Households with a small kitchen want one piece of furniture that shows their good crockery free of dust, keeps cutlery and linen at hand, and gives a surface to serve from. We want a kitchen dresser in country style: cupboard and two drawers below a worktop, an open space for dishes above it, and a glazed cupboard over that.

It comes dismantled. Two people carry it upstairs and put it together with hand tools. It stands against a wall that the owner may drill, in a heated room at 35 to 70% humidity, with skirting up to 25 mm thick. Children will pull at it.

The maker is a joinery shop that builds wooden furniture in batches. It can't run deep shaped profiles and does no metalwork.

| Target | Value |
|---|---|
| Volume | 500 a year |
| Floor space, from the wall | 1200 wide, 550 deep at most |
| Ceiling, also while building it | 2400 mm |
| Longest piece | 1250 mm |
| Empty mass | 70 kg at most |
| Worktop height | 750 to 950 mm |
| Worktop free in front of upper cupboard | 150 mm or more |
| Open space | 750 wide, 235 high, 200 deep or more |
| Shelves behind glass | 200 mm deep or more |
| Load per shelf | 20 kg, sagging 5 mm at most after years |
| Load on worktop; per drawer | 50 kg; 10 kg |
| Drawer inside | 320 wide, 300 deep, 70 high or more |
| Drawer opening | 230 mm or more |
| Open door | bears 100 N down on its handle |
| Forward pull on an upper handle | 200 N without toppling |
| Factory cost | 420 euros at most |

**Design reasoning**

**Splitting it for the stairs**

The stairs decide the first cut. A dresser of ordinary height has sides almost 1.9 m long, and no piece may exceed 1250 mm. So I make a base and a separate hutch that stands on its worktop. The worktop is at 860 and the whole is 1978 high. The base sides are 739 long and the hutch sides 1100. The longest piece is the hutch's back, at 1105.

The hutch can't be as deep as the base, or there is nowhere to serve. The base carcass is 400 deep and the worktop 449. A hutch 272 deep leaves 449 - 272 = 177 free in front, and still holds a shelf 234 deep.

**Width, boards and sag**

The loose hutch shelf is the weakest board. It is 18 thick and spans 941 between the sides. With 200 N on it and 20 N of its own, and pine at 10,000 N/mm², it sags 5 × 220 × 941³ / (384 × 10,000 × 113,700) = 2.1 mm. Wood creeps, so I double that to 4.2 against the 5 allowed. A 15 mm shelf would reach about 7. Using the full 1200 of floor space would stretch the span to about 1066 and bring even the 18 mm shelf to about 6. So the carcass is 977 wide, 1075 over the tops.

Pine suits the style and the price; oak costs far more. MDF is cheap, but the dresser holds about 0.094 m³ of pine, 47 kg at 500 kg/m³. At 750 kg/m³ that becomes 70 kg, and the dresser passes 80. Wide boards are edge-glued pine, which the shop saws, routes and drills. The backs and drawer boxes are plywood, 4 and 12 thick.

**A carcass that breathes**

Pine moves about 1.1% across the grain over the year. Sides, floor, fixed shelf and tops all have their depth across the grain, so they move together. Whatever crosses them must let them move. The floor's front screws go through round holes and its rear ones through slots 11 long. Those rows are 323 apart, which moves 3.6; a 4.2 screw has 6.8 of travel in the slot. The side mouldings are dowelled near the front and screwed at the rear through slots in the sides.

The same movement rules out plain board doors. A solid door 419 wide grows 2.3 from mid-season, and two growing toward each other close the 3 mm gap between them. In a frame only the two 65 mm stiles count, about 0.7 a door. So the lower doors are frames round a loose raised panel with 3 of room across. The upper frames hold 4 mm toughened glass in a rebate, under four padded clips each.

**Doors and their hinges**

Posts 65 wide are rebated and glued to the sides, and the doors lie between them. I buy 35 mm cup hinges. Their plates need a seat level with the post's edge, so a pine block 47 thick fills the space back to the side, glued and screwed.

The lower doors are the worst case, with hinges only 336 apart. With 100 N on the knob of a door just ajar, 380 from the pivot, the upper hinge is pulled with 100 × 380 / 336 = 113 N, and about 10 more from the door's weight. The pivot stands 64.6 from the plate's rear edge and the screws 19, so each of two screws takes 123 × 64.6 / 19 / 2 = 209 N. They stand 25 deep in pine, which I estimate holds 800 N.

**Drawers that must not sit on the doors**

Two drawers run on bought ball-bearing runners, 350 long and opening 260. Wooden runners would save money, but they stick when damp. The inner runners share a bearer between the drawers, which rests on two cross rails. With both loaded drawers out, the front rail carries about 150 N in the middle. Flat, a 65 × 18 rail would sag 150 × 941³ / (48 × 10,000 × 31,590) = 8 mm, and the drawers would come down on the doors, 3 below. On edge it sags 0.6. I estimate another 0.4 at the front from play in the balls.

**Keeping it on its feet**

The empty dresser weighs 60.5 kg, with its centre about 0.2 m behind the front glides. It tips at 593 × 0.2 / 1.53 = 78 N on an upper knob. To stand 200 N by weight alone, that lever would have to be 0.52 m, which means a base about a metre deep. The limit is 550. So it is tied to the wall with two bought steel angle brackets on the top.

At 200 N the brackets share (306 - 119) / 2.0 = 94 N. If one took it all, its leg would see 94 × 20 / 26 = 72 N/mm², and the arm on the top at most 88 where a slot narrows it to 20.5. Mild steel yields at about 235. Slots let the brackets reach 0 to 30 past the back, over the skirting. The slots lie along the pull, so friction of the screws holds first. If it slips, the top moves 30 at most before the screws meet the slot's end, a lean of less than one degree.

**Mouldings without a moulder**

The worktop and the top both stand 49 out over a coved moulding, 90 high. The shop can't cut that section, so it comes in profiled lengths, and for cost one profile serves both places. The shop mitres and bores it. The mouldings stand 0.5 clear of the carcass, with a lead-in at the lower rear edge, so that the glued frame drops over it.

**What the shop does, and what the buyer does**

At 500 a year, in batches, the pieces are sawn from stock sizes, and most are then routed or bored in jigs. That asks for stopped grooves with round ends and tenon slots that run out with the cutter's radius. Most visible edges get a 2 mm chamfer. The shop glues plinth, posts, mouldings and door frames, and lacquers the carcass and fronts grey; tops, mouldings, floor and plinth are stained honey and oiled.

At home, 26 cams draw the carcass together, with dowels to line up the joints inside base and hutch. The order is:

1. Floor onto plinth; cross rails and bearer between the base sides; then this frame onto the floor.
2. Spacers and outer runners, base shelf, back, worktop.
3. The hutch, built with its back, lifted onto two bolts in the worktop. Its two front cams are locked, and two steel plates join the sides at the rear.
4. Hutch shelf, lowered in at a slant, then the top and brackets.
5. The wall screws, then doors, then drawers, so that there is no knob or open drawer to pull on while the dresser stands loose. The instructions must still give the wall screws a step of their own, since they don't come in the box and could be put off.

The base shelf has notches that sit over its four pins, because the posts are 96 ahead of it and would not stop it sliding off. It is 270 deep, so that it still passes the 282 between the hinge blocks.

**Check against the brief**

- Floor space: met, 1075 wide and 474 from the wall at a 25 mm skirting.
- Ceiling: met; 2008 over the brackets, and about 2205 while the back slides down into the hutch, if that is built standing on the floor.
- Longest piece: met, 1105. Mass: met, 60.5 kg.
- Worktop: met, 860 high with 177 free, or 153 measured from the upper knobs.
- Open space: met, 847 × 265. It is 262 deep, but only 244 over the lowest 65, where a rail crosses the back.
- Shelves behind glass: met, 234 deep at the shallower one.
- Free of dust: missed as drawn. The 3 mm gaps beside, below and between the upper doors are open, and the rail behind the gap above them stands 4 clear of the doors. All need sealing strips that aren't in the model yet.
- Shelf load: to be tested over time. The calculated 4.2 after creep is within the 5, but rests on an assumed stiffness and creep.
- Worktop load: it sags about 2.5 under 50 kg, without counting the moulding; to be tested.
- Drawer load: the runners are rated at 25 kg a pair; the box is to be tested.
- Drawer inside: met, 364.5 wide, 355 deep, 81 high. Opening: met, 260.
- Door load: to be tested; by calculation the hinge plates' screws hold nearly four times their share.
- Toppling: missed if it stands loose, at about 80 N. Tied to the wall it should hold; to be tested, including the slip in the slots.
- Humidity: to be tested over a year. The slots and gaps cover the calculated movement, except at the runner spacers, whose two screws are 160 apart and must give about 0.9 either way, and at the glued front ends of the side mouldings. Before release, each spacer needs a slot for one of its screws, and each side moulding a dry slot for its rear dowel.
- Cost: not costed; material, fittings and shop hours must be priced against the 420 euros before release. Pine, one bought profile, catalogue fittings and hinge stiles that suit either hand serve it.

Some weak spots are still open. The wall screws aren't supplied, since they depend on the wall; the instructions must name screws and plugs for each kind of wall. The drawer fronts are glued on dowels and can't be adjusted, so the shop must work out whether its tolerances keep their 3 mm gaps. The plinth blocks and fixed shelf can be fitted upside down, and the runner bearer back to front; they need marks, or holes that fit one way only. The runner's sizes, with this opening and a hold-in detent, must still be confirmed with a supplier.

design.py (build123d, millimetres) builds the pieces and their assembly, and ends with product, the parts list, where each made piece names the folder of its shop programs. Its other words: bodies: what moves as one, the first standing still; joins: how the copies of a body hold; joints: a tree, each at 0 in the pose drawn; stops: copies that meet at the end of a range; order: each copy with the way it comes from, and how far; show: about six seconds of the product at work; carries: the load of its use; yearly: how many are made in a year; spec: the ratings, loads, sizes and flows of such a product. Part 1 of 2:

FILE: design.py
"""Two-piece pine kitchen dresser, sold flat: a base with drawers and panel doors, and a glazed hutch."""
from collections import namedtuple
from math import sqrt

from build123d import *


# The back of the dresser is y = 0.
# Pine boards wider than 200 are cut from edge-glued panel; each is drawn as one board

# Carcass
WIDTH, HEIGHT = 977, 1978
BASE_D, HUTCH_D = 400, 272
FLOOR_Z, WORKTOP_Z, NICHE_H = 103, 860, 265
T = 18  # boards and fronts
FRAME_W = 65  # posts, rails and stiles
POST_T, POST_REBATE = 22, 6
EASE = 2  # chamfer on the edges that show
TOP_OUT, PLINTH_OUT = 49, 15
INNER, OPENING = WIDTH - 2 * T, WIDTH - 2 * FRAME_W
BASE_H, HUTCH_H = WORKTOP_Z - T - FLOOR_Z, HEIGHT - T - WORKTOP_Z
FIXED_SHELF_Z = WORKTOP_Z + NICHE_H + FRAME_W
GLIDE_D, GLIDE_H, GLIDE_SEAT, GLIDE_IN = 16, 4, 2, 30
PLINTH_W, PLINTH_D, PLINTH_H = WIDTH + 2 * PLINTH_OUT, BASE_D + PLINTH_OUT, FLOOR_Z - T - GLIDE_H
GLIDES = [(s * (PLINTH_W / 2 - GLIDE_IN), T / 2, -PLINTH_H) for s in (-1, 1)]  # far apart against tipping
CORNER_W, CORNER_H, CORNER_SCREW_Z = 48, 70, (-42, -54)  # plinth blocks
CORNER_IN = T + CORNER_W / 2
CORNER_X, CORNER_YS = PLINTH_W / 2 - CORNER_IN, (CORNER_IN - PLINTH_D, -CORNER_IN)
FLOOR_SCREW_IN = 4  # off each block's middle, so that the washers clear the posts
FLOOR_SCREW_X, FLOOR_SCREW_YS = CORNER_X - FLOOR_SCREW_IN, (CORNER_YS[0] + FLOOR_SCREW_IN, CORNER_YS[1] - FLOOR_SCREW_IN)
SLOT_L, SLOT_W = 11, 5  # screw slots that let the boards swell

# Mouldings: a lip, a cove, a quarter round and a fillet
MOULD_H, MOULD_OUT, COVE_R, BEAD_R, FILLET_H, FILLET_OUT = 90, 47, 100, 5, 5, 10
COVE_Z, COVE_OUT = FILLET_H + BEAD_R - MOULD_H, FILLET_OUT + BEAD_R
LIP_Z = COVE_Z + sqrt(COVE_R**2 - (COVE_R + COVE_OUT - MOULD_OUT) ** 2)
MOULD_DOWEL_OUT, MOULD_DOWEL_X, MOULD_DOWEL_IN = 20, (-440, 0, 440), (20, 84)
MOULD_SCREW_Y, MOULD_SCREW_Z = -115, -22  # holds the rear end up; set only snug, to slide in its slot
MOULD_PLAY, MOULD_LEAD = 0.5, 3  # room and lead-in behind, so that the glued frame drops over the carcass

# Backs and loose shelves
PLY, PLAY, GROOVE_LEAD = 4, 0.4, 1
BACK_Y, BACK_GROOVE, BACK_HOLE, BACK_SCREW_X = -10, 6, 4, (-330, -110, 110, 330)
BACK_W = INNER + 2 * BACK_GROOVE - 1
PLANK_W, PLANK_LINES, PLANK_V = 87.5, 10, 1.5
HUTCH_SHELF_Z = 1515
BASE_SHELF_Z = 345
SHELF_REAR, SHELF_END, HUTCH_SHELF_D = 12, 2, 234  # the hutch's shelf passes the doors with one end raised
SHELF_TILT = 50  # the hutch's shelf is lowered in at this slant, behind the upper rail and hinge blocks
BASE_SHELF_D = 270  # it turns on edge behind the hinge blocks, and swings out between them
PIN_D, PIN_IN, PIN_EDGE, PITCH = 5, 7.5, 35, 32  # 32 mm system
NOTCH_L, NOTCH_W, NOTCH_DEEP = 8, 7, 4  # the base's shelf sits down over its pins, so that it can't be pulled off them

# Knock-down joints: 15 mm cams on 34 mm bolts, with an 8 x 30 dowel beside each one inside base and hutch
CAM_D, CAM_BORE, CAM_B, CAM_LOCK = 15, 13.5, 34, 90
CAM_REAR, CAM_FRONT, BOLT_HOLE = 50, 60, 5
DOWEL_D, DOWEL_L, FACE_HOLE, EDGE_HOLE = 8, 30, 12, 20
NICHE_DOWEL_X = (-380, 0, 380)
PLATE_W, PLATE_L, PLATE_T, PLATE_HOLES = 15, 160, 2, (40, 70)  # joining plates

# Wall brackets: they slide 0 to 30 out from the back, and stand here at a wall with a skirting board
BRACKET_X, BRACKET_W, BRACKET_L, BRACKET_T, BRACKET_LEG, BRACKET_HOLE = 350, 25, 125, 2.5, 30, 20
BRACKET_SCREW_YS, BRACKET_SLOT, BRACKET_REACH, SKIRTING = (-40, -85), 4.5, 30, 20

# Fronts
GAP, DRAWER_H = 3, 124
DOOR_W = (OPENING - 3 * GAP) / 2
DOOR_X, STILE_X, LIGHT_W = (DOOR_W + GAP) / 2, (DOOR_W - FRAME_W) / 2, DOOR_W - 2 * FRAME_W
DRAWER_Z = WORKTOP_Z - T - MOULD_H - GAP - DRAWER_H
PANEL_DOOR_H = DRAWER_Z - FLOOR_Z - 2 * GAP
GLAZED_DOOR_H = HEIGHT - T - MOULD_H - FIXED_SHELF_Z - 2 * GAP
PANEL_DOOR_Z, GLAZED_DOOR_Z = FLOOR_Z + GAP + PANEL_DOOR_H / 2, FIXED_SHELF_Z + GAP + GLAZED_DOOR_H / 2
LIP, GROOVE, TENON_L, GLUE_LINE, SLOTTER_D = T / 3, 10, 20, 0.05, 60
PANEL_MARGIN = 21
PANEL_T = 12
PANEL_ROOM, END_ROOM, TONGUE_PLAY, PANE_ROOM = 3, 2, 0.2, 4  # across, along and in front of a panel's tongue; round a pane
FIELD_W, FIELD_H = LIGHT_W - 2 * PANEL_MARGIN, PANEL_DOOR_H - 2 * (FRAME_W + PANEL_MARGIN)
PANEL_RAISE = LIP + TONGUE_PLAY
PANE_W, PANE_H = LIGHT_W + 2 * GROOVE - PANE_ROOM, GLAZED_DOOR_H - 2 * (FRAME_W - GROOVE) - PANE_ROOM
GLASS_T, CLIP_X, CLIP_Z, CLIP_T = 4, FRAME_W / 2 - GROOVE - 8, 140, 3
PAD_X, PAD_SIZE, PAD_T, PAD_SQUEEZE = 13, (5, 9), 3, 0.6  # rubber pad under each clip's nose
NOSE_H = T - LIP - GLASS_T - PAD_T + PAD_SQUEEZE
KNOB_D, KNOB_FACE_D = 28, 17
KNOB_H, KNOB_RIM_Z, KNOB_STEM_D, KNOB_WALL, KNOB_DOME = 21, 12.5, 9, 2, 2
KNOB_THREAD, KNOB_THREAD_L, KNOB_CORE, KNOB_CORE_L, KNOB_HOLE = 4, 12, 3.3, 16, 4.5  # M4
DIAMOND_L, DIAMOND_W, DIAMOND_FIELD = 88, 38, 0.78
DIAMOND_T, DIAMOND_SINK = 3, 0.6

# Hinges: 35 mm inset cup hinge that clips onto a cross plate; its links need a gap of 2 beside the door
CUP_D, CUP_BORE, CUP_Z, CUP_SY, CUP_SZ, CUP_FLANGE = 35, 12.5, 26.5, 48, 6, 1.2
ARM_X, ARM_SY, ARM_PLATE, HINGE_HOLE, PIVOT, SWING = 37, 32, 5, 4.2, (-8.6, 0, 11.8), 95
HINGE_IN, BLOCK_W, BLOCK_D, BLOCK_H = 90, FRAME_W - T, 60, 54
DOOR_LAP, BUMPER_D = 15, 7  # the rails that the doors close against
CROSS_RAIL_Z, TOP_RAIL_Z = DRAWER_Z - FRAME_W / 2, HEIGHT - T - MOULD_H - GAP - DOOR_LAP + FRAME_W / 2
REAR_RAIL_Z, REAR_RAIL_Y = WORKTOP_Z + FRAME_W / 2, BACK_Y - T / 2
HUTCH_BACK_ROWS = REAR_RAIL_Z, FIXED_SHELF_Z - T / 2

# Drawers: 35 x 350 ball-bearing runners, which take 12.7 to 13.5 a side and are alike for left and right
RUNNER_L, RUNNER_H, RUNNER_T, RUNNER_DEEP, RUNNER_GAP, TRAVEL = 350, 35, 1.2, 10, 13, 260
SLIDER_L, SLIDER_H, BALL_D, BALL_PLAY = 346, 26.6, 4, 0.05  # the moving rail
BALLS = [(s * (RUNNER_H + SLIDER_H - 2 * RUNNER_T) / 4, RUNNER_GAP / 2) for s in (-1, 1)]
LUG_X, LUG_W, CATCH_LIFT, DETENT_SQUEEZE = 332, 4, 4.5, 0.2  # out-stop and hold-in detent
RUNNER_HOLES, SLIDER_HOLES, RUNNER_HOLE = (37, 165, 293), (35, 175, 315), 4.2
SECOND_HOLES = [x + PITCH / 2 for x in RUNNER_HOLES]  # taken on one face of the middle bearer, so that its screws miss each other
BEARER_UP, BEARER_DOWN, BEARER_ROOM = 60, 48, 4  # the room at the rear lets the sides shrink
BEARER_DOWELS, SPACER_SCREWS = (-12, -36), (85, 245)
RUNNER_Y, RUNNER_Z = POST_T - BASE_D, DRAWER_Z + BEARER_UP / 2
BEARER_L = BACK_Y - RUNNER_Y - BEARER_ROOM
BOX_T, BOX_L, BOX_H, BOX_UNDER, BOX_PINS = 12, 367, 97, 4, (40, 80)
BOTTOM_Z, BOTTOM_GROOVE, BOX_DOWEL_D, BOX_DOWEL_L = 12, 4, 6, 25
BOX_W, BOX_X = (OPENING - T) / 2 - 2 * RUNNER_GAP, (OPENING + T) / 4
BOX_Y, BOX_Z = T - BASE_D, DRAWER_Z + BOX_UNDER
BOTTOM_W, BOTTOM_L = BOX_W - 2 * (BOX_T - BOTTOM_GROOVE) - 1, BOX_L - BOX_T + 2 * BOTTOM_GROOVE - 1

SCREWS = {
    "Block screw": ("WOOD", 4, 60), "Fitting screw": ("WOOD", 3.5, 16), "Drawer screw": ("WOOD", 3, 30),
    "Plate screw": ("WOOD", 3, 20), "Clip screw": ("WOOD", 3, 16), "Runner screw": ("WOOD", 4, 12),
    "Floor screw": ("TAPPING", 4.2, 50), "Moulding screw": ("TAPPING", 4.2, 38), "Back screw": ("TAPPING", 3.5, 16),
    "Hinge screw": ("WOOD", 3.5, 30), "Bracket screw": ("TAPPING", 4.2, 16), "Glide screw": ("WOOD", 3, 20),
    "Knob screw": ("ISO7045", KNOB_THREAD, 30)}
WASHER_T, WASHER_HOLE = 1, 4.3
WASHERS = {"Wide washer": (12, WASHER_T), "Spring washer": (9, 0.5)}  # diameter and thickness
PILOT = {3: 2, 3.5: 2.3, 4: 2.8, 4.2: 2.8}
# Countersunk heads seat on the rims of the holes in steel fittings, so far above the wood
CUP_HEAD = CUP_FLANGE + SCREWS["Fitting screw"][1] - HINGE_HOLE / 2
RUNNER_HEAD = RUNNER_T + SCREWS["Fitting screw"][1] - RUNNER_HOLE / 2
SLIDER_HEAD = RUNNER_T + SCREWS["Runner screw"][1] - RUNNER_HOLE / 2

LEFT, RIGHT = HANDS = -1, 1
X, Y, Z = Vector(1, 0, 0), Vector(0, 1, 0), Vector(0, 0, 1)
MIN, MID, MAX = Align.MIN, Align.CENTER, Align.MAX
CUT = Mode.SUBTRACT


def at(point, z, x=None):
    return Location(Plane(point, x_dir=x, z_dir=z))


def holes(points, face, d, depth):
    with Locations(*[at(p, face) for p in points]):
        Hole(d / 2, depth)


def pilots(points, face, screw, through):
    """Pilot holes for a screw whose head stands so far above the face."""
    _, d, length = SCREWS[screw]
    holes(points, face, PILOT[d], round(length - through + 1))


def countersinks(points, face, screw):
    d = SCREWS[screw][1]
    with Locations(*[at(p, face) for p in points]):
        CounterSinkHole(d / 2 + 0.25, d, counter_sink_angle=90)


def cam_holes(ends, inward, face):
    """A cam's bore in the face, and the way for its bolt from the board's end."""
    holes([Vector(p) + inward * CAM_B + face * T / 2 for p in ends], face, CAM_D, CAM_BORE)
    holes(ends, -inward, DOWEL_D, CAM_B - CAM_D / 4)


def cam_ys(depth):
    return -CAM_REAR, CAM_FRONT - depth


def dowel_ys(depth):
    return -CAM_REAR - PITCH, CAM_FRONT + PITCH - depth


def pin_ys(shelf_d):
    return -SHELF_REAR - PIN_EDGE, PIN_EDGE - SHELF_REAR - shelf_d


def shelf_notches():
    return [(s * (INNER / 2 - SHELF_END), y + SHELF_REAR, 0) for s in HANDS for y in pin_ys(BASE_SHELF_D)]


def hinge_zs(door_h, middle=0):
    return [middle + s * (door_h / 2 - HINGE_IN) for s in HANDS]


def front_rail_y(depth):
    return POST_T + T / 2 - depth


def moulding_dowels(depth, hand):
    return [(hand * (WIDTH / 2 + MOULD_DOWEL_OUT), y - depth) for y in MOULD_DOWEL_IN]


# ---------------------------------------------------------------- Plinth, floor and tops
def plinth_board(length):
    with BuildPart() as board:
        with BuildSketch():
            Trapezoid(length, T, 45, align=(MID, MIN))
        extrude(amount=-PLINTH_H)
        pilots([(s * (length / 2 - CORNER_IN), T, z) for s, z in zip(HANDS, CORNER_SCREW_Z)], Y, "Block screw", CORNER_W)
    return board.part


def make_long_plinth_board():
    with BuildPart() as board:
        add(plinth_board(PLINTH_W))
        pilots(GLIDES, -Z, "Glide screw", GLIDE_SEAT)
    return board.part


def make_short_plinth_board():
    return plinth_board(PLINTH_D)


def make_plinth_block():
    with BuildPart() as block:
        Box(CORNER_W, CORNER_W, CORNER_H, align=(MID, MID, MAX))
        for face, z in zip((Y, X), CORNER_SCREW_Z):
            countersinks([face * CORNER_W / 2 + Z * z], face, "Block screw")
        pilots([(FLOOR_SCREW_IN, FLOOR_SCREW_IN, 0)], Z, "Floor screw", T + WASHER_T)
    return block.part


def deck(depth, out):
    """Floor, worktop or top, with the face that meets the sides uppermost."""
    with BuildPart() as board:
        Box(WIDTH + 2 * out, depth + out, T, align=(MID, MAX, MAX))
        chamfer([e for e in board.edges() if e.length > 2 * T and e.center().Y < -T], EASE)
        with BuildSketch(), Locations((0, BACK_Y)):  # stopped groove for the back
            SlotOverall(BACK_W + PLY + PLAY, PLY + PLAY, align=(MID, MIN))
        extrude(amount=-BACK_GROOVE, mode=CUT)
        chamfer(board.faces().sort_by(Axis.Z)[-1].inner_wires()[0].edges(), GROOVE_LEAD)
        for x in (-(INNER + T) / 2, (INNER + T) / 2):
            holes([(x, y, 0) for y in cam_ys(depth)], Z, BOLT_HOLE, FACE_HOLE)
            holes([(x, y, 0) for y in dowel_ys(depth)], Z, DOWEL_D, FACE_HOLE)
        if out == TOP_OUT:
            points = [(x, -depth - MOULD_DOWEL_OUT) for x in MOULD_DOWEL_X]
            holes(points + moulding_dowels(depth, LEFT) + moulding_dowels(depth, RIGHT), Z, DOWEL_D, FACE_HOLE)
    return board.part


def make_floor():
    with BuildPart() as floor:
        add(deck(BASE_D, PLINTH_OUT))
        holes([(s * FLOOR_SCREW_X, FLOOR_SCREW_YS[0], 0) for s in HANDS], Z, SLOT_W, T)
        with BuildSketch(), Locations(*[(s * FLOOR_SCREW_X, FLOOR_SCREW_YS[1]) for s in HANDS]):
            SlotOverall(SLOT_L, SLOT_W, rotation=90)
        extrude(amount=-T, mode=CUT)
    return floor.part


def make_worktop():
    with BuildPart() as top:
        add(deck(BASE_D, TOP_OUT))
        holes([(s * (INNER + T) / 2, CAM_FRONT - HUTCH_D, -T) for s in HANDS], -Z, BOLT_HOLE, FACE_HOLE)
    return top.part


def make_top():
    with BuildPart() as top:
        add(deck(HUTCH_D, TOP_OUT))
        pilots([(s * BRACKET_X, y, -T) for s in HANDS for y in BRACKET_SCREW_YS], -Z, "Bracket screw", BRACKET_T)
    return top.part


def moulding_profile():
    """Across the moulding, with the carcass's face and the top's underside through the origin."""
    with BuildSketch() as profile:
        with BuildLine():
            bead, lip = (-FILLET_OUT, FILLET_H - MOULD_H), (-MOULD_OUT, LIP_Z)
            Polyline(bead, (-FILLET_OUT, -MOULD_H), (-MOULD_PLAY, -MOULD_H), (-MOULD_PLAY, 0), (-MOULD_OUT, 0), lip)
            RadiusArc(lip, (-COVE_OUT, COVE_Z), COVE_R)
            RadiusArc((-COVE_OUT, COVE_Z), bead, -BEAD_R)
        make_face()
        chamfer(profile.vertices().sort_by_distance((0, -MOULD_H, 0))[0], MOULD_LEAD)
    return profile.sketch


def moulding(start, end):
    """A length along x; an end at x = 0 is square, any other is mitred."""
    with BuildPart() as strip:
        with BuildSketch(Plane.YZ):
            add(moulding_profile())
        extrude(amount=WIDTH, both=True)
        split(bisect_by=Plane((start, 0, 0), z_dir=X - Y if start else X))
        split(bisect_by=Plane((end, 0, 0), z_dir=-X - Y if end else -X))
    return strip.part


def make_front_moulding():
    with BuildPart() as strip:
        add(moulding(-WIDTH / 2, WIDTH / 2))
        holes([(x, -MOULD_DOWEL_OUT, 0) for x in MOULD_DOWEL_X], Z, DOWEL_D, EDGE_HOLE)
    return strip.part


def side_moulding(depth, hand):
    with BuildPart() as strip:
        add(moulding(*sorted((0, -hand * depth))))
        holes([(hand * (y - depth), -MOULD_DOWEL_OUT, 0) for y in MOULD_DOWEL_IN], Z, DOWEL_D, EDGE_HOLE)
        pilots([(hand * MOULD_SCREW_Y, -MOULD_PLAY, MOULD_SCREW_Z)], Y, "Moulding screw", T + WASHER_T)
    return strip.part


def make_worktop_moulding(hand):
    return side_moulding(BASE_D, hand)


def make_cornice_moulding(hand):
    return side_moulding(HUTCH_D, hand)


# ---------------------------------------------------------------- Sides, posts, rails and shelves
def side(depth, height, hinges, shelf_z, shelf_d, rails):
    """What both kinds of right-hand side have; the inner face is x = 0, and heights count from the lower end."""
    with BuildPart() as panel:
        Box(T, depth - POST_T + POST_REBATE, height, align=(MIN, MAX, MIN))
        with Locations((0, BACK_Y, 0)):
            Box(BACK_GROOVE, PLY + PLAY, height, align=MIN, mode=CUT)
        cam_holes([(T / 2, y, height) for y in cam_ys(depth)], -Z, -X)
        holes([(T / 2, y, height) for y in dowel_ys(depth)], Z, DOWEL_D, EDGE_HOLE)
        with BuildSketch(Plane.YZ), Locations((MOULD_SCREW_Y, height + MOULD_SCREW_Z)):
            SlotOverall(SLOT_L, SLOT_W)
        extrude(amount=T, mode=CUT)
        pilots([(0, POST_T + BLOCK_D / 2 - depth, z) for z in hinges], -X, "Block screw", BLOCK_W)
        holes([(0, y, shelf_z - PIN_D / 2 + n * PITCH) for y in pin_ys(shelf_d) for n in (-1, 0, 1)], -X, PIN_D, PIN_IN + 2)
        holes([(0, y, z - PITCH / 2) for y, z in rails], -X, BOLT_HOLE, FACE_HOLE)
        holes([(0, y, z + PITCH / 2) for y, z in rails], -X, DOWEL_D, FACE_HOLE)
    return panel.part


def make_base_side(hand):
    rails = [(y, CROSS_RAIL_Z - FLOOR_Z) for y in (front_rail_y(BASE_D), REAR_RAIL_Y)]
    with BuildPart() as panel:
        add(side(BASE_D, BASE_H, hinge_zs(PANEL_DOOR_H, PANEL_DOOR_Z - FLOOR_Z), BASE_SHELF_Z - FLOOR_Z, BASE_SHELF_D, rails))
        pilots([(0, RUNNER_Y + y, RUNNER_Z - FLOOR_Z) for y in SPACER_SCREWS], -X, "Block screw", BLOCK_W)
        cam_holes([(T / 2, y, 0) for y in cam_ys(BASE_D)], Z, -X)
        holes([(T / 2, y, 0) for y in dowel_ys(BASE_D)], -Z, DOWEL_D, EDGE_HOLE)
        pilots([(T - PLATE_W / 2, 0, BASE_H + T / 2 - z) for z in PLATE_HOLES], Y, "Plate screw", PLATE_T)
    return panel.part if hand == RIGHT else panel.part.mirror(Plane.YZ)


def make_hutch_side(hand):
    rails = [(front_rail_y(HUTCH_D), TOP_RAIL_Z - WORKTOP_Z), (REAR_RAIL_Y, REAR_RAIL_Z - WORKTOP_Z)]
    shelf = FIXED_SHELF_Z - T / 2 - WORKTOP_Z
    with BuildPart() as panel:
        add(side(HUTCH_D, HUTCH_H, hinge_zs(GLAZED_DOOR_H, GLAZED_DOOR_Z - WORKTOP_Z), HUTCH_SHELF_Z - WORKTOP_Z, HUTCH_SHELF_D, rails))
        holes([(0, y, shelf) for y in cam_ys(HUTCH_D)], -X, BOLT_HOLE, FACE_HOLE)
        holes([(0, y, shelf) for y in dowel_ys(HUTCH_D)], -X, DOWEL_D, FACE_HOLE)
        cam_holes([(T / 2, CAM_FRONT - HUTCH_D, 0)], Z, -X)  # holds the hutch's front down
        pilots([(T - PLATE_W / 2, 0, z - T / 2) for z in PLATE_HOLES], Y, "Plate screw", PLATE_T)
    return panel.part if hand == RIGHT else panel.part.mirror(Plane.YZ)


def post(height):
    with BuildPart() as strip:
        Box(FRAME_W, POST_T, height, align=(MID, MIN, MID))
        chamfer(strip.edges().filter_by(Axis.Z).group_by(Axis.Y)[0], EASE)
        with Locations((-FRAME_W / 2, POST_T, 0)):  # rebate for the side
            Box(T, POST_REBATE, height, align=(MIN, MAX, MID), mode=CUT)
    return strip.part


def make_base_post():
    return post(BASE_H)


def make_hutch_post():
    return post(HUTCH_H)


def make_hinge_block():
    with BuildPart() as block:
        Box(BLOCK_W, BLOCK_D, BLOCK_H, align=(MAX, MIN, MID))
        countersinks([(0, BLOCK_D / 2, 0)], X, "Block screw")
        pilots([(0, ARM_X + T - POST_T, s * ARM_SY / 2) for s in HANDS], X, "Hinge screw", ARM_PLATE)
    return block.part


def rail():
    """A rail on edge between the sides, with its cams in the face toward +y."""
    with BuildPart() as strip:
        Box(INNER, T, FRAME_W)
        for s in HANDS:
            cam_holes([(s * INNER / 2, 0, -PITCH / 2)], -s * X, Y)
            holes([(s * INNER / 2, 0, PITCH / 2)], s * X, DOWEL_D, EDGE_HOLE)
    return strip.part

def make_front_cross_rail():
    with BuildPart() as strip:
        add(rail())
        holes([(0, T / 2, FRAME_W / 2 + z) for z in BEARER_DOWELS], Y, DOWEL_D, FACE_HOLE)
    return strip.part

def make_rear_cross_rail():
    with BuildPart() as strip:
        add(make_front_cross_rail())
        pilots([(x, -T / 2, 0) for x in BACK_SCREW_X], -Y, "Back screw", PLY)
    return strip.part


def make_hutch_rail():
    with BuildPart() as strip:
        add(rail())
        pilots([(x, T / 2, 0) for x in BACK_SCREW_X], Y, "Back screw", PLY)  # used in the rear rail only
    return strip.part


def make_runner_bearer():
    shoulders = T, BEARER_L - T
    with BuildPart() as bearer:
        Box(T, BEARER_L, BEARER_UP, align=(MID, MIN, MIN))
        with Locations((0, T, 0)):  # the part that hangs between the cross rails
            Box(T, shoulders[1] - T, BEARER_DOWN, align=(MID, MIN, MAX))
        for y, face in zip(shoulders, (-Y, Y)):
            holes([(0, y, z) for z in BEARER_DOWELS], face, DOWEL_D, EDGE_HOLE)
        for face, ys in ((X, RUNNER_HOLES), (-X, SECOND_HOLES)):
            pilots([face * T / 2 + Vector(0, y, BEARER_UP / 2) for y in ys], face, "Fitting screw", RUNNER_HEAD)
    return bearer.part


def make_runner_spacer():  # lies on the cross rails, and brings the outer runner flush with the post
    with BuildPart() as spacer:
        Box(BLOCK_W, BEARER_L, BEARER_UP, align=(MAX, MIN, MID))
        countersinks([(0, y, 0) for y in SPACER_SCREWS], X, "Block screw")
        pilots([(0, y, 0) for y in RUNNER_HOLES], X, "Fitting screw", RUNNER_HEAD)
    return spacer.part


def make_fixed_shelf():
    with BuildPart() as shelf:
        with Locations((0, BACK_Y, 0)):
            Box(INNER, HUTCH_D - POST_T + BACK_Y, T, align=(MID, MAX, MID))
        for s in HANDS:
            cam_holes([(s * INNER / 2, y, 0) for y in cam_ys(HUTCH_D)], -s * X, -Z)
            holes([(s * INNER / 2, y, 0) for y in dowel_ys(HUTCH_D)], s * X, DOWEL_D, EDGE_HOLE)
        holes([(x, POST_T - HUTCH_D, 0) for x in NICHE_DOWEL_X], -Y, DOWEL_D, EDGE_HOLE)
        pilots([(x, BACK_Y, 0) for x in BACK_SCREW_X], Y, "Back screw", PLY)
    return shelf.part


def make_niche_rail():
    with BuildPart() as strip:
        Box(OPENING, POST_T, FRAME_W, align=(MID, MIN, MAX))
        chamfer(strip.faces().sort_by(Axis.Y)[0].edges(), EASE)
        holes([(x, POST_T, -T / 2) for x in NICHE_DOWEL_X], Y, DOWEL_D, FACE_HOLE)
    return strip.part


def loose_shelf(depth):
    with BuildPart() as shelf:
        Box(INNER - 2 * SHELF_END, depth, T, align=(MID, MAX, MIN))
        chamfer(shelf.edges().filter_by(Axis.X).group_by(Axis.Y)[0], EASE)
    return shelf.part


def make_base_shelf():
    with BuildPart() as shelf:
        add(loose_shelf(BASE_SHELF_D))
        with BuildSketch(), Locations(*shelf_notches()):
            SlotCenterToCenter(2 * NOTCH_L, NOTCH_W)
        extrude(amount=NOTCH_DEEP, mode=CUT)
    return shelf.part


def make_hutch_shelf():
    return loose_shelf(HUTCH_SHELF_D)


def make_base_back():
    with BuildPart() as back:
        Box(BACK_W, PLY, BASE_H + 2 * BACK_GROOVE - 1, align=(MID, MIN, MIN))
        holes([(x, PLY, CROSS_RAIL_Z - FLOOR_Z + BACK_GROOVE) for x in BACK_SCREW_X], Y, BACK_HOLE, PLY)
    return back.part


def make_hutch_back():
    with BuildPart() as back:
        Box(BACK_W, PLY, HUTCH_H + BACK_GROOVE - 1, align=(MID, MIN, MIN))
        with BuildSketch(), GridLocations(PLANK_W, 0, PLANK_LINES, 1):  # V-grooves, like planks
            RegularPolygon(PLANK_V, 4)
        extrude(amount=HUTCH_H + BACK_GROOVE, mode=CUT)
        holes([(x, PLY, z - WORKTOP_Z) for x in BACK_SCREW_X for z in HUTCH_BACK_ROWS], Y, BACK_HOLE, PLY)
    return back.part


# ---------------------------------------------------------------- Doors: the face is y = 0
def stile(height, glazed):
    """The inner edge is toward +x: grooved for a panel or rebated for glass, and slotted for the tenons."""
    with BuildPart() as strip:
        Box(FRAME_W, T, height, align=(MID, MIN, MID))
        chamfer(strip.faces().sort_by(Axis.Y)[0].edges(), EASE)
        with Locations((FRAME_W / 2, LIP, 0)):
            Box(GROOVE, T - LIP if glazed else LIP, height, align=(MAX, MIN, MID), mode=CUT)
        with BuildSketch(Plane.XZ.offset(-LIP)):
            with Locations(*[((FRAME_W + SLOTTER_D) / 2 - TENON_L, s * height / 2) for s in HANDS]):
                SlotCenterToCenter(2 * (FRAME_W - GROOVE), SLOTTER_D, rotation=90)
        extrude(amount=-LIP, mode=CUT)
        if glazed:
            pilots([(CLIP_X, T, s * CLIP_Z) for s in HANDS], Y, "Clip screw", CLIP_T)
    return strip.part


def hinge_stile(height, glazed):
    x = CUP_Z - GAP - FRAME_W / 2
    with BuildPart() as strip:
        add(stile(height, glazed))
        holes([(x, T, z) for z in hinge_zs(height)], Y, CUP_D, CUP_BORE)
        pilots([(x + CUP_SZ, T, z + s * CUP_SY / 2) for z in hinge_zs(height) for s in HANDS], Y, "Fitting screw", CUP_HEAD)
    return strip.part


def knob_stile(height, glazed):
    with BuildPart() as strip:
        add(stile(height, glazed))
        holes([(0, T, 0)], Y, KNOB_HOLE, T)
    return strip.part


def door_rail(glazed):
    """The inner edge is toward +z."""
    with BuildPart() as strip:
        Box(LIGHT_W, T, FRAME_W, align=(MID, MIN, MID))
        chamfer(strip.faces().sort_by(Axis.Y)[0].edges(), EASE)
        with Locations((0, T / 2, 0)):  # tenons
            Box(LIGHT_W + 2 * TENON_L, LIP - 2 * GLUE_LINE, FRAME_W)
            if glazed:  # the rear shoulders fill the stiles' rebates
                Box(LIGHT_W + 2 * GROOVE, T / 2, FRAME_W, align=(MID, MIN, MID))
        with Locations((0, LIP, FRAME_W / 2)):
            Box(DOOR_W, T - LIP if glazed else LIP, GROOVE, align=(MID, MIN, MAX), mode=CUT)
    return strip.part


def make_panel_hinge_stile():
    return hinge_stile(PANEL_DOOR_H, glazed=False)


def make_panel_knob_stile():
    return knob_stile(PANEL_DOOR_H, glazed=False)


def make_panel_door_rail():
    return door_rail(glazed=False)


def make_glazed_hinge_stile():
    return hinge_stile(GLAZED_DOOR_H, glazed=True)


def make_glazed_knob_stile():
    return knob_stile(GLAZED_DOOR_H, glazed=True)


def make_glazed_door_rail():
    return door_rail(glazed=True)


def make_raised_panel():
    with BuildPart() as panel:
        with BuildSketch(Plane.XZ.offset(-PANEL_RAISE)):
            Rectangle(LIGHT_W + 2 * GROOVE - PANEL_ROOM, PANEL_DOOR_H - 2 * (FRAME_W - GROOVE) - END_ROOM)
        extrude(amount=PANEL_RAISE - PANEL_T)
        with BuildSketch(Plane.XZ.offset(-PANEL_RAISE)):
            Rectangle(FIELD_W, FIELD_H)
        extrude(amount=PANEL_RAISE, taper=45)
    return panel.part


# ---------------------------------------------------------------- Drawers
def make_drawer_front(hand):
    x, z = hand * (BOX_X - DOOR_X), BOX_Z - DRAWER_Z
    with BuildPart() as front:
        Box(DOOR_W, T, DRAWER_H, align=(MID, MIN, MIN))
        chamfer(front.faces().sort_by(Axis.Y)[0].edges(), EASE)
        with BuildSketch(), GridLocations(LIGHT_W, 0, 2, 1):  # V-grooves in line with the stiles
            RegularPolygon(EASE, 4)
        extrude(amount=DRAWER_H, mode=CUT)
        with BuildSketch(Plane.XZ.offset(-T)), Locations((x, z + BOTTOM_Z)):
            SlotOverall(BOTTOM_W + PLY + PLAY, PLY + PLAY, align=(MID, MIN))
        extrude(amount=BOTTOM_GROOVE, mode=CUT)
        holes([(x + s * (BOX_W - BOX_T) / 2, T, z + h) for s in HANDS for h in BOX_PINS], Y, BOX_DOWEL_D, FACE_HOLE)
        holes([(0, T, DRAWER_H / 2)], Y, KNOB_HOLE, T)
    return front.part


def make_drawer_side(hand):
    with BuildPart() as board:
        Box(BOX_T, BOX_L, BOX_H, align=(MID, MIN, MIN))
        with Locations((-BOX_T / 2, 0, BOTTOM_Z)):
            Box(BOTTOM_GROOVE, BOX_L, PLY + PLAY, align=MIN, mode=CUT)
        holes([(0, 0, z) for z in BOX_PINS], -Y, BOX_DOWEL_D, BOX_DOWEL_L - FACE_HOLE + 2)
        countersinks([(BOX_T / 2, BOX_L - BOX_T / 2, z) for z in BOX_PINS], X, "Drawer screw")
        pilots([(BOX_T / 2, RUNNER_Y - BOX_Y + y, RUNNER_Z - BOX_Z) for y in SLIDER_HOLES], X, "Runner screw", SLIDER_HEAD)
    return board.part if hand == RIGHT else board.part.mirror(Plane.YZ)


def make_drawer_back():
    length = BOX_W - 2 * BOX_T
    with BuildPart() as board:
        Box(length, BOX_T, BOX_H, align=(MID, MID, MIN))
        with Locations((0, -BOX_T / 2, BOTTOM_Z)):
            Box(length, BOTTOM_GROOVE, PLY + PLAY, align=(MID, MIN, MIN), mode=CUT)
        for s in HANDS:
            pilots([(s * length / 2, 0, z) for z in BOX_PINS], s * X, "Drawer screw", BOX_T)
    return board.part


def make_drawer_bottom():
    with BuildPart() as board:
        Box(BOTTOM_W, BOTTOM_L, PLY, align=(MID, MID, MIN))
    return board.part


# ---------------------------------------------------------------- Bought parts
def turned(*outline):
    with BuildPart() as part:
        with BuildSketch(Plane.XZ):
            Polygon(*outline, align=None)
        revolve(axis=Axis.Z)
    return part.part


def make_screw(name):
    standard, d, length = SCREWS[name]
    if standard == "WOOD":
        return turned((0, -length), (0.15, -length), (d / 2, 1.2 * d - length), (d / 2, -d / 2), (d, 0), (0, 0))
    head, high, tip, point = (d, 3.1, 1.55, 0.5) if standard == "ISO7045" else (0.95 * d, 0.83 * d, 0.1 * d, 0.8 * d)
    return turned((0, -length), (tip, -length), (d / 2, point - length), (d / 2, 0), (head, 0), (head, high / 2), (0.62 * head, high), (0, high))


def make_washer(name):
    d, t = WASHERS[name]
    with BuildPart() as washer:
        Cylinder(d / 2, t, align=(MID, MID, MIN))
        Hole(WASHER_HOLE / 2)
    return washer.part


def make_dowel(d, length):
    """Its origin is the joint; the shorter part stands in the face."""
    with BuildPart() as dowel:  # its glue flutes are left out
        with Locations((0, 0, 1 - FACE_HOLE)):
            Cylinder(d / 2, length, align=(MID, MID, MIN))
        chamfer(dowel.edges().filter_by(GeomType.CIRCLE), 1)
    return dowel.part


def make_cam_bolt():
    return turned((0, -11), (2.2, -11), (3.1, -9), (3.1, 0), (3.75, 0), (3.75, 1.5), (3, 1.5), (3, 24.9), (2, 25.9),
                  (2, 29.9), (3.4, 30.4), (3.4, 31.6), (2.6, 32.4), (0, 32.4))


def make_cam():
    with BuildPart() as cam:
        Cylinder(CAM_D / 2 - 0.1, 13, align=(MID, MID, MAX))
        with Locations((1.1, 0, -13)):  # off-centre track that draws the bolt's head in
            Cylinder(5, 10, align=(MID, MID, MIN), mode=CUT)
        with BuildSketch(Plane.XZ), Locations((3, -T / 2)):  # slot for the neck
            Rectangle(CAM_D / 2, 4.6, align=(MIN, MID))
        revolve(axis=Axis.Z, revolution_arc=200, mode=CUT)
        with Locations((0, 0, 3.7 - T / 2)):  # mouth for the head
            Box(CAM_D, 7.4, 13, align=(MIN, MID, MAX), mode=CUT)
        Box(7.5, 1.3, 4.4, mode=CUT)
        Box(1.3, 7.5, 4.4, mode=CUT)
    return cam.part


def make_shelf_pin():
    r = PIN_D / 2
    return turned((0, -PIN_IN), (r, -PIN_IN), (r, 0), (3.5, 0), (3.5, 1.5), (r, 1.5), (r, 8.5), (0, 8.5))


def make_glide():
    with BuildPart() as glide:
        Cone(GLIDE_D / 2, GLIDE_D / 2 - 1, GLIDE_H, align=(MID, MID, MIN))
        countersinks([(0, 0, GLIDE_SEAT)], Z, "Glide screw")
    return glide.part


def make_bumper():
    return turned((0, T - POST_T), (BUMPER_D / 2 - 0.55, T - POST_T), (BUMPER_D / 2, 0), (0, 0))


def make_knob():
    r, stem, face, crown = KNOB_D / 2, KNOB_STEM_D / 2, KNOB_FACE_D / 2, KNOB_H - KNOB_DOME
    with BuildPart() as knob:
        with BuildSketch(Plane.XZ) as section:  # a tapered stem under a cored head, with a ring round its domed face
            with BuildLine():
                Polyline((0, KNOB_H), (0, 0), (stem, 0), (stem + 0.5, crown - KNOB_WALL), (face + 1, crown - KNOB_WALL))
                RadiusArc((face + 1, crown - KNOB_WALL), (r - KNOB_WALL, KNOB_RIM_Z), 7)
                Polyline((r - KNOB_WALL, KNOB_RIM_Z), (r, KNOB_RIM_Z), (r, KNOB_RIM_Z + 1))
                RadiusArc((r, KNOB_RIM_Z + 1), (face + 1, crown + 0.8), -7.5)
                Line((face + 1, crown + 0.8), (face, crown))
                RadiusArc((face, crown), (0, KNOB_H), -(face**2 + KNOB_DOME**2) / (2 * KNOB_DOME))
            make_face()
            fillet(section.vertices().sort_by_distance((stem, crown - KNOB_WALL, 0))[0], 1)
        revolve(axis=Axis.Z)
        holes([(0, 0, 0)], -Z, KNOB_THREAD, KNOB_THREAD_L)
        holes([(0, 0, 0)], -Z, KNOB_CORE, KNOB_CORE_L)
    return knob.part


def make_backplate():
    with BuildPart() as plate:
        for size, z, height, mode in ((1, 0, DIAMOND_T, Mode.ADD), (DIAMOND_FIELD, DIAMOND_T, -DIAMOND_SINK, CUT)):
            with BuildSketch(Plane.XY.offset(z)) as diamond:  # the bevelled plate, then the field inside its rim
                a, b = size * DIAMOND_L / 2, size * DIAMOND_W / 2
                Polygon((a, 0), (0, b), (-a, 0), (0, -b))
                fillet(diamond.vertices(), 1.5)
            extrude(amount=height, taper=15, mode=mode)
        Hole(KNOB_HOLE / 2)
    return plate.part


def make_pane():
    with BuildPart() as pane:
        Box(PANE_W, GLASS_T, PANE_H, align=(MID, MIN, MID))
    return pane.part


def make_glass_clip():
    with BuildPart() as clip:
        with BuildSketch(), Locations((5, 0)):
            RectangleRounded(22, 13, 3)
        extrude(amount=CLIP_T)
        with Locations((PAD_X, 0, 0)):  # the nose reaches down into the rebate
            Box(*PAD_SIZE, NOSE_H, align=(MID, MID, MAX))
        countersinks([(0, 0, CLIP_T)], Z, "Clip screw")
    return clip.part


def make_clip_pad():
    with BuildPart() as pad, Locations((PAD_X, 0, -NOSE_H)):
        Box(*PAD_SIZE, PAD_T, align=(MID, MID, MAX))
    return pad.part


def make_joining_plate():
    with BuildPart() as plate:
        with BuildSketch():
            RectangleRounded(PLATE_L, PLATE_W, 3)
        extrude(amount=PLATE_T)
        countersinks([(s * x, 0, PLATE_T) for s in HANDS for x in PLATE_HOLES], Z, "Plate screw")
    return plate.part


def make_wall_bracket():
    """The wall is y = 0."""
    with BuildPart() as bracket:
        Box(BRACKET_W, BRACKET_L, BRACKET_T, align=(MID, MAX, MIN))
        Box(BRACKET_W, BRACKET_T, BRACKET_LEG, align=(MID, MAX, MIN))
        with BuildSketch(), Locations(*[(0, y - BRACKET_REACH / 2) for y in BRACKET_SCREW_YS]):
            SlotCenterToCenter(BRACKET_REACH, BRACKET_SLOT, rotation=90)
        extrude(amount=BRACKET_T, mode=CUT)
        holes([(0, 0, BRACKET_HOLE)], Y, 5.5, BRACKET_T)
    return bracket.part


def make_hinge_plate():
    with BuildPart() as plate:
        with BuildSketch(), Locations((ARM_X, 0)):
            SlotOverall(ARM_SY + 14, 14, rotation=90)
            Rectangle(38, 16)
        extrude(amount=ARM_PLATE)
        with BuildSketch(Plane.YZ.offset(ARM_X)), Locations((0, ARM_PLATE)):  # the dovetail that the arm slides onto
            Trapezoid(10, 6, 75, rotation=180, align=(MID, MAX))
        extrude(amount=19, both=True)
        countersinks([(ARM_X, s * ARM_SY / 2, ARM_PLATE) for s in HANDS], Z, "Hinge screw")
    return plate.part


def make_hinge_arm():
    px, _, pz = PIVOT
    with BuildPart() as arm:
        with Locations((ARM_X - 3, 0, ARM_PLATE)):
            Box(46, 13, 10, align=(MID, MID, MIN))
        with BuildSketch(Plane.YZ.offset(ARM_X + 1)), Locations((0, ARM_PLATE)):
            Trapezoid(10, 6, 75, rotation=180, align=(MID, MAX))
        extrude(amount=20, both=True, mode=CUT)
        with Locations((ARM_X, 0, ARM_PLATE)):
            Box(20, 8, 10, align=(MIN, MID, MIN), mode=CUT)
        with BuildSketch(Plane.XZ), Locations((ARM_X, ARM_PLATE + 6)):  # sprung catch that drops behind the dovetail
            Polygon((0, 0), (19, 0), (19, -0.5), (22, 0.3), (22, 0.8), (0, 0.8), align=None)
        extrude(amount=3, both=True)
        with Locations(*[(ARM_X - x, 0, ARM_PLATE + 10) for x in (6, 17)]):  # screws that set depth and side
            Cylinder(3.2, 1.6)
        with BuildSketch(Plane.XZ):  # neck, cranked over the open door
            Polygon((px - 2.1, pz), (px - 0.6, pz), (px - 0.6, pz + 11), (3, pz + 11), (12, 8), (12, 15), (5, pz + 16), (px - 2.1, pz + 16), align=None)
            with Locations((px, pz)):
                Circle(1.5)
                Circle(1.03, mode=CUT)
        extrude(amount=3.8, both=True)
    return arm.part


def make_hinge_cup():
    with BuildPart() as cup:
        with BuildSketch(Plane.YZ):  # flange
            with Locations((0, CUP_Z)):
                Circle(CUP_D / 2 + 1.2)
            with Locations((0, CUP_Z + CUP_SZ)):
                SlotOverall(62, 13)
                with GridLocations(CUP_SY, 0, 2, 1):
                    Circle(HINGE_HOLE / 2, mode=CUT)
        extrude(amount=CUP_FLANGE)
        with Locations(at((0, 0, CUP_Z), X)):
            Cylinder(CUP_D / 2 - 0.15, CUP_BORE - 1, align=(MID, MID, MAX))
            Hole(CUP_D / 2 - 0.7, CUP_BORE - 1.5)
        with Locations(at(PIVOT, Y)):
            Cylinder(1, 14.8)
    return cup.part


def runner_rail(length, height, screws):
    """A steel C with its back on z = 0, which runs to the rear along x."""
    with BuildPart() as channel:
        Box(length, height, RUNNER_DEEP, align=(MIN, MID, MIN))
        with Locations((0, 0, RUNNER_T)):
            Box(length, height - 2 * RUNNER_T, RUNNER_DEEP, align=(MIN, MID, MIN), mode=CUT)
        holes([(x, 0, RUNNER_T) for x in screws], Z, RUNNER_HOLE, RUNNER_T)
    return channel.part


def make_fixed_runner():
    with BuildPart() as runner:
        add(runner_rail(RUNNER_L, RUNNER_H, [*RUNNER_HOLES, *SECOND_HOLES]))
        with BuildSketch(Plane.YZ), Locations(*BALLS):
            Circle(BALL_D / 2)
        extrude(amount=SLIDER_L - TRAVEL)
        with Locations((RUNNER_L, 0, 0)):  # the end is turned up behind the buffer
            Box(RUNNER_T, SLIDER_H, RUNNER_DEEP, align=(MAX, MID, MIN))
    return runner.part


def make_moving_runner():
    with BuildPart() as runner:
        with Locations(at((0, 0, RUNNER_GAP), -Z, X)):
            add(runner_rail(SLIDER_L, SLIDER_H, SLIDER_HOLES))
        with BuildSketch(Plane.YZ), Locations(*BALLS):  # the balls' tracks
            Circle(BALL_D / 2 + BALL_PLAY)
        extrude(amount=SLIDER_L, mode=CUT)
        with Locations((LUG_X, 0, RUNNER_GAP)):  # the lug that meets the catch
            Box(3, LUG_W, RUNNER_DEEP - 1, align=(MIN, MID, MAX))
    return runner.part

def make_runner_catch():
    """Sprung: the lug lifts it on the way in, and meets its square end on the way out."""
    with BuildPart() as catch:  # its spring and release lever are left out
        with BuildSketch(Plane.XY.offset(RUNNER_T)), Locations((LUG_X - TRAVEL, -LUG_W / 2)):
            Polygon((0, 0), (0, 7), (-14, 7), (-14, 5), align=None)
        extrude(amount=7)
    return catch.part


def make_runner_buffer():
    """Rubber: the moving rail's flanges grip its nose, which holds the drawer in, and end against its shoulders."""
    nose, shoulder, end = SLIDER_H / 2 - RUNNER_T + DETENT_SQUEEZE, SLIDER_H / 2 + 1, RUNNER_L - RUNNER_T - SLIDER_L
    half = [(-9, nose - 1), (-6, nose), (0, nose), (0, shoulder), (end, shoulder)]
    with BuildPart() as buffer:
        with BuildSketch(Plane.XY.offset(RUNNER_T)), Locations((SLIDER_L, 0)):
            Polygon(*[(x, -y) for x, y in half], *half[::-1], align=None)
        extrude(amount=RUNNER_DEEP - RUNNER_T)
    return buffer.part


# ---------------------------------------------------------------- Where things go
Fitting = namedtuple("Fitting", "kind name place into holds")
FITTINGS, NAME = [], {LEFT: "left", RIGHT: "right"}
OVER = {LEFT: Rot(), RIGHT: Rot(0, 180, 0)}  # a left-hand post or door, turned over, is the right-hand one


def fit(kind, places, into, holds=None):
    """Lists small parts: each comes in along its own z, stands in one copy and may hold another."""
    for place in places:
        FITTINGS.append(Fitting(kind, f"{kind}-{len(placed(kind)) + 1}", place, into, holds))
    return [f.name for f in FITTINGS[-len(places):]]


def placed(kind):
    return [f.place for f in FITTINGS if f.kind == kind]


def row(points, z, frame=Pos()):
    return [frame * at(p, z) for p in points]


def knock_down(end_board, face_board, bolts, dowels, inward, face):
    fit("Dowel", row(dowels, inward), face_board, end_board)
    for p, bolt in zip(bolts, fit("Cam bolt", row(bolts, inward), face_board, end_board)):
        fit("Cam", [at(Vector(p) + inward * CAM_B + face * T / 2, face, -inward) * Rot(0, 0, -CAM_LOCK)], end_board, bolt)


def on_washers(screw, place, into, holds, washers=("Wide washer",)):
    """A pan-head screw, kept from sinking into the pine."""
    for kind in washers:
        fit(kind, [place], into, holds)
        place = place * Pos(0, 0, WASHERS[kind][1])
    fit(screw, [place], into, holds)


def knob_on(front, frame):
    plate, = fit("Backplate", [frame], front)
    knob, = fit("Knob", [frame * Pos(0, 0, DIAMOND_T - DIAMOND_SINK)], plate)
    on_washers("Knob screw", frame * at((0, 0, -T), -Z), knob, front, WASHERS)  # the spring washer keeps it tight as the wood dries


# Plinth: four corners and four boards, anticlockwise from the front left
TURNS = [Rot(0, 0, 90 * n) for n in range(4)]
corners = [Pos(s * CORNER_X, CORNER_YS[k], FLOOR_Z - T) * turn for (s, k), turn in zip(((-1, 0), (1, 0), (1, 1), (-1, 1)), TURNS)]
middles = [(0, -PLINTH_D), (PLINTH_W / 2, -PLINTH_D / 2), (0, 0), (-PLINTH_W / 2, -PLINTH_D / 2)]
boards = [Pos(x, y, FLOOR_Z - T) * turn for (x, y), turn in zip(middles, TURNS)]
BOARDS = ["Long plinth board-1", "Short plinth board-1", "Long plinth board-2", "Short plinth board-2"]
for n, corner in enumerate(corners):
    for face, z, board in zip((Y, X), CORNER_SCREW_Z, (BOARDS[n], BOARDS[n - 1])):
        fit("Block screw", row([face * CORNER_W / 2 + Z * z], face, corner), board, f"Plinth block-{n + 1}")
    on_washers("Floor screw", corner * Pos(FLOOR_SCREW_IN, FLOOR_SCREW_IN, T), f"Plinth block-{n + 1}", "Floor-1")
for n in (0, 2):
    for place in row(GLIDES, -Z, boards[n]):
        glide, = fit("Glide", [place], BOARDS[n])
        fit("Glide screw", [place * Pos(0, 0, GLIDE_SEAT)], BOARDS[n], glide)

# What base and hutch have alike: the top with its mouldings, the shelf pins, and the doors
Unit = namedtuple("Unit", "name depth head top moulding shelf_z shelf_d door door_h door_z")
BASE = Unit("Base", BASE_D, WORKTOP_Z - T, "Worktop-1", "Worktop moulding", BASE_SHELF_Z, BASE_SHELF_D, "Panel", PANEL_DOOR_H, PANEL_DOOR_Z)
HUTCH = Unit("Hutch", HUTCH_D, HEIGHT - T, "Top-1", "Cornice moulding", HUTCH_SHELF_Z, HUTCH_SHELF_D, "Glazed", GLAZED_DOOR_H, GLAZED_DOOR_Z)
UNITS, DOORS = (BASE, HUTCH), {}
for u in UNITS:
    front = f"Front moulding-{UNITS.index(u) + 1}"
    fit("Dowel", row([(x, -u.depth - MOULD_DOWEL_OUT, u.head) for x in MOULD_DOWEL_X], -Z), u.top, front)
    for n, s in enumerate(HANDS, 1):
        panel, strip, x = f"{u.name} side {NAME[s]}-1", f"{u.moulding} {NAME[s]}-1", s * (INNER + T) / 2
        fit("Dowel", row([(*p, u.head) for p in moulding_dowels(u.depth, s)], -Z), u.top, strip)
        on_washers("Moulding screw", at((s * INNER / 2, MOULD_SCREW_Y, u.head + MOULD_SCREW_Z), -s * X), strip, panel)
        knock_down(panel, u.top, *[[(x, y, u.head) for y in ys(u.depth)] for ys in (cam_ys, dowel_ys)], -Z, -s * X)
        fit("Shelf pin", row([(s * INNER / 2, y, u.shelf_z - PIN_D / 2) for y in pin_ys(u.shelf_d)], -s * X), panel, f"{u.name} shelf-1")
        door = DOORS[u, s] = Pos(s * DOOR_X, -u.depth, u.door_z) * OVER[s]
        hung, free = f"{u.door} hinge stile-{n}", f"{u.door} knob stile-{n}"
        for z in hinge_zs(u.door_h, u.door_z):
            block, = fit("Hinge block", [Pos(s * OPENING / 2, POST_T - u.depth, z) * OVER[s]], f"{u.name} post-{n}", panel)
            fit("Block screw", row([(s * OPENING / 2, POST_T + BLOCK_D / 2 - u.depth, z)], -s * X), panel, block)
            hinge = at((s * OPENING / 2, T - u.depth, z), -s * X, Y)
            plate, = fit("Hinge plate", [hinge], block)
            arm, = fit("Hinge arm", [hinge], plate)
            cup, = fit("Hinge cup", [hinge], hung, arm)
            fit("Hinge screw", row([(ARM_X, k * ARM_SY / 2, ARM_PLATE) for k in HANDS], Z, hinge), block, plate)
            fit("Fitting screw", row([(CUP_HEAD, k * CUP_SY / 2, CUP_Z + CUP_SZ) for k in HANDS], X, hinge), hung, cup)
        knob_on(free, door * at((STILE_X, 0, 0), -Y, Z))
        fit("Bumper", row([(s * (DOOR_X - STILE_X), T - u.depth, u.door_z + (u.door_h - DOOR_LAP) / 2)], -Y), free)
        if u is HUTCH:
            for k, name in zip(HANDS, (hung, free)):
                for z in (-CLIP_Z, CLIP_Z):
                    place = door * at((k * (STILE_X - CLIP_X), T, z), Y, -k * X)
                    clip, = fit("Glass clip", [place], name, f"Pane-{n}")
                    fit("Clip pad", [place], name, f"Pane-{n}")
                    fit("Clip screw", [place * Pos(0, 0, CLIP_T)], name, clip)

# Rails and shelf between the sides, the floor under them; the hutch on the base
RAILS = {"Front cross rail-1": ("Base", front_rail_y(BASE_D), CROSS_RAIL_Z, Y), "Rear cross rail-1": ("Base", REAR_RAIL_Y, CROSS_RAIL_Z, -Y),
         "Hutch rail-1": ("Hutch", front_rail_y(HUTCH_D), TOP_RAIL_Z, Y), "Hutch rail-2": ("Hutch", REAR_RAIL_Y, REAR_RAIL_Z, Y)}
for s in HANDS:
    base, hutch, x = f"Base side {NAME[s]}-1", f"Hutch side {NAME[s]}-1", s * INNER / 2
    for name, (unit, y, z, face) in RAILS.items():
        knock_down(name, f"{unit} side {NAME[s]}-1", [(x, y, z - PITCH / 2)], [(x, y, z + PITCH / 2)], -s * X, face)
    knock_down("Fixed shelf-1", hutch, *[[(x, y, FIXED_SHELF_Z - T / 2) for y in ys(HUTCH_D)] for ys in (cam_ys, dowel_ys)], -s * X, -Z)
    knock_down(base, "Floor-1", *[[(x + s * T / 2, y, FLOOR_Z) for y in ys(BASE_D)] for ys in (cam_ys, dowel_ys)], Z, -s * X)
    knock_down(hutch, "Worktop-1", [(x + s * T / 2, CAM_FRONT - HUTCH_D, WORKTOP_Z)], [], Z, -s * X)
    place = at((s * (WIDTH - PLATE_W) / 2, 0, WORKTOP_Z - T / 2), Y, Z)
    plate, = fit("Joining plate", [place], base)
    for k, panel in zip(HANDS, (base, hutch)):
        fit("Plate screw", row([(k * z, 0, PLATE_T) for z in PLATE_HOLES], Z, place), panel, plate)
    bracket, = fit("Wall bracket", [Pos(s * BRACKET_X, SKIRTING, HEIGHT)], "Top-1")
    fit("Bracket screw", [Pos(s * BRACKET_X, y, HEIGHT + BRACKET_T) for y in BRACKET_SCREW_YS], "Top-1", bracket)
    spacer, = fit("Runner spacer", [Pos(s * OPENING / 2, RUNNER_Y, RUNNER_Z) * OVER[s]], base)
    fit("Block screw", row([(s * OPENING / 2, RUNNER_Y + y, RUNNER_Z) for y in SPACER_SCREWS], -s * X), base, spacer)
fit("Dowel", row([(x, POST_T - HUTCH_D, FIXED_SHELF_Z - T / 2) for x in NICHE_DOWEL_X], Y), "Niche rail-1", "Fixed shelf-1")
for name, y, way in (("Front cross rail-1", RUNNER_Y + T, Y), ("Rear cross rail-1", BACK_Y - T, -Y)):
    fit("Dowel", row([(0, y, DRAWER_Z + z) for z in BEARER_DOWELS], way), name, "Runner bearer-1")
for z, name, back in zip((CROSS_RAIL_Z, *HUTCH_BACK_ROWS), ("Rear cross rail-1", "Hutch rail-2", "Fixed shelf-1"), ("Base", "Hutch", "Hutch")):
    fit("Back screw", row([(x, BACK_Y + PLY, z) for x in BACK_SCREW_X], Y), name, f"{back} back-1")

# Drawers
for n, s in enumerate(HANDS, 1):
    front, box = f"Drawer front {NAME[s]}-1", Pos(s * BOX_X, BOX_Y, BOX_Z)
    knob_on(front, at((s * DOOR_X, -BASE_D, DRAWER_Z + DRAWER_H / 2), -Y, X))
    for k in HANDS:
        board = f"Drawer side {NAME[k]}-{n}"
        fit("Drawer dowel", row([(k * (BOX_W - BOX_T) / 2, 0, z) for z in BOX_PINS], Y, box), front, board)
        fit("Drawer screw", row([(k * BOX_W / 2, BOX_L - BOX_T / 2, z) for z in BOX_PINS], k * X, box), f"Drawer back-{n}", board)
        place = at((s * BOX_X + k * (BOX_W / 2 + RUNNER_GAP), RUNNER_Y, RUNNER_Z), -k * X, Y)
        seat, xs = (f"Runner spacer-{n}", RUNNER_HOLES) if k == s else ("Runner bearer-1", SECOND_HOLES if s == LEFT else RUNNER_HOLES)
        fixed, = fit("Fixed runner", [place], seat)
        moving, = fit("Moving runner", [place], board)
        fit("Runner catch", [place], seat, moving)
        fit("Runner buffer", [place], seat, moving)
        fit("Fitting screw", row([(x, 0, RUNNER_HEAD) for x in xs], Z, place), seat, fixed)
        fit("Runner screw", row([(x, 0, RUNNER_GAP - SLIDER_HEAD) for x in SLIDER_HOLES], -Z, place), board, moving)


def copies(kind, piece):
    return [place * piece for place in placed(kind)]


def pair(piece, x, y, z):
    return [Pos(s * x, y, z) * OVER[s] * piece for s in HANDS]


def in_doors(unit, piece, *places):
    return [DOORS[unit, s] * place * piece for s in HANDS for place in places]


def door_rails(height):
    return [Pos(0, 0, s * (height - FRAME_W) / 2) * OVER[s] for s in HANDS]
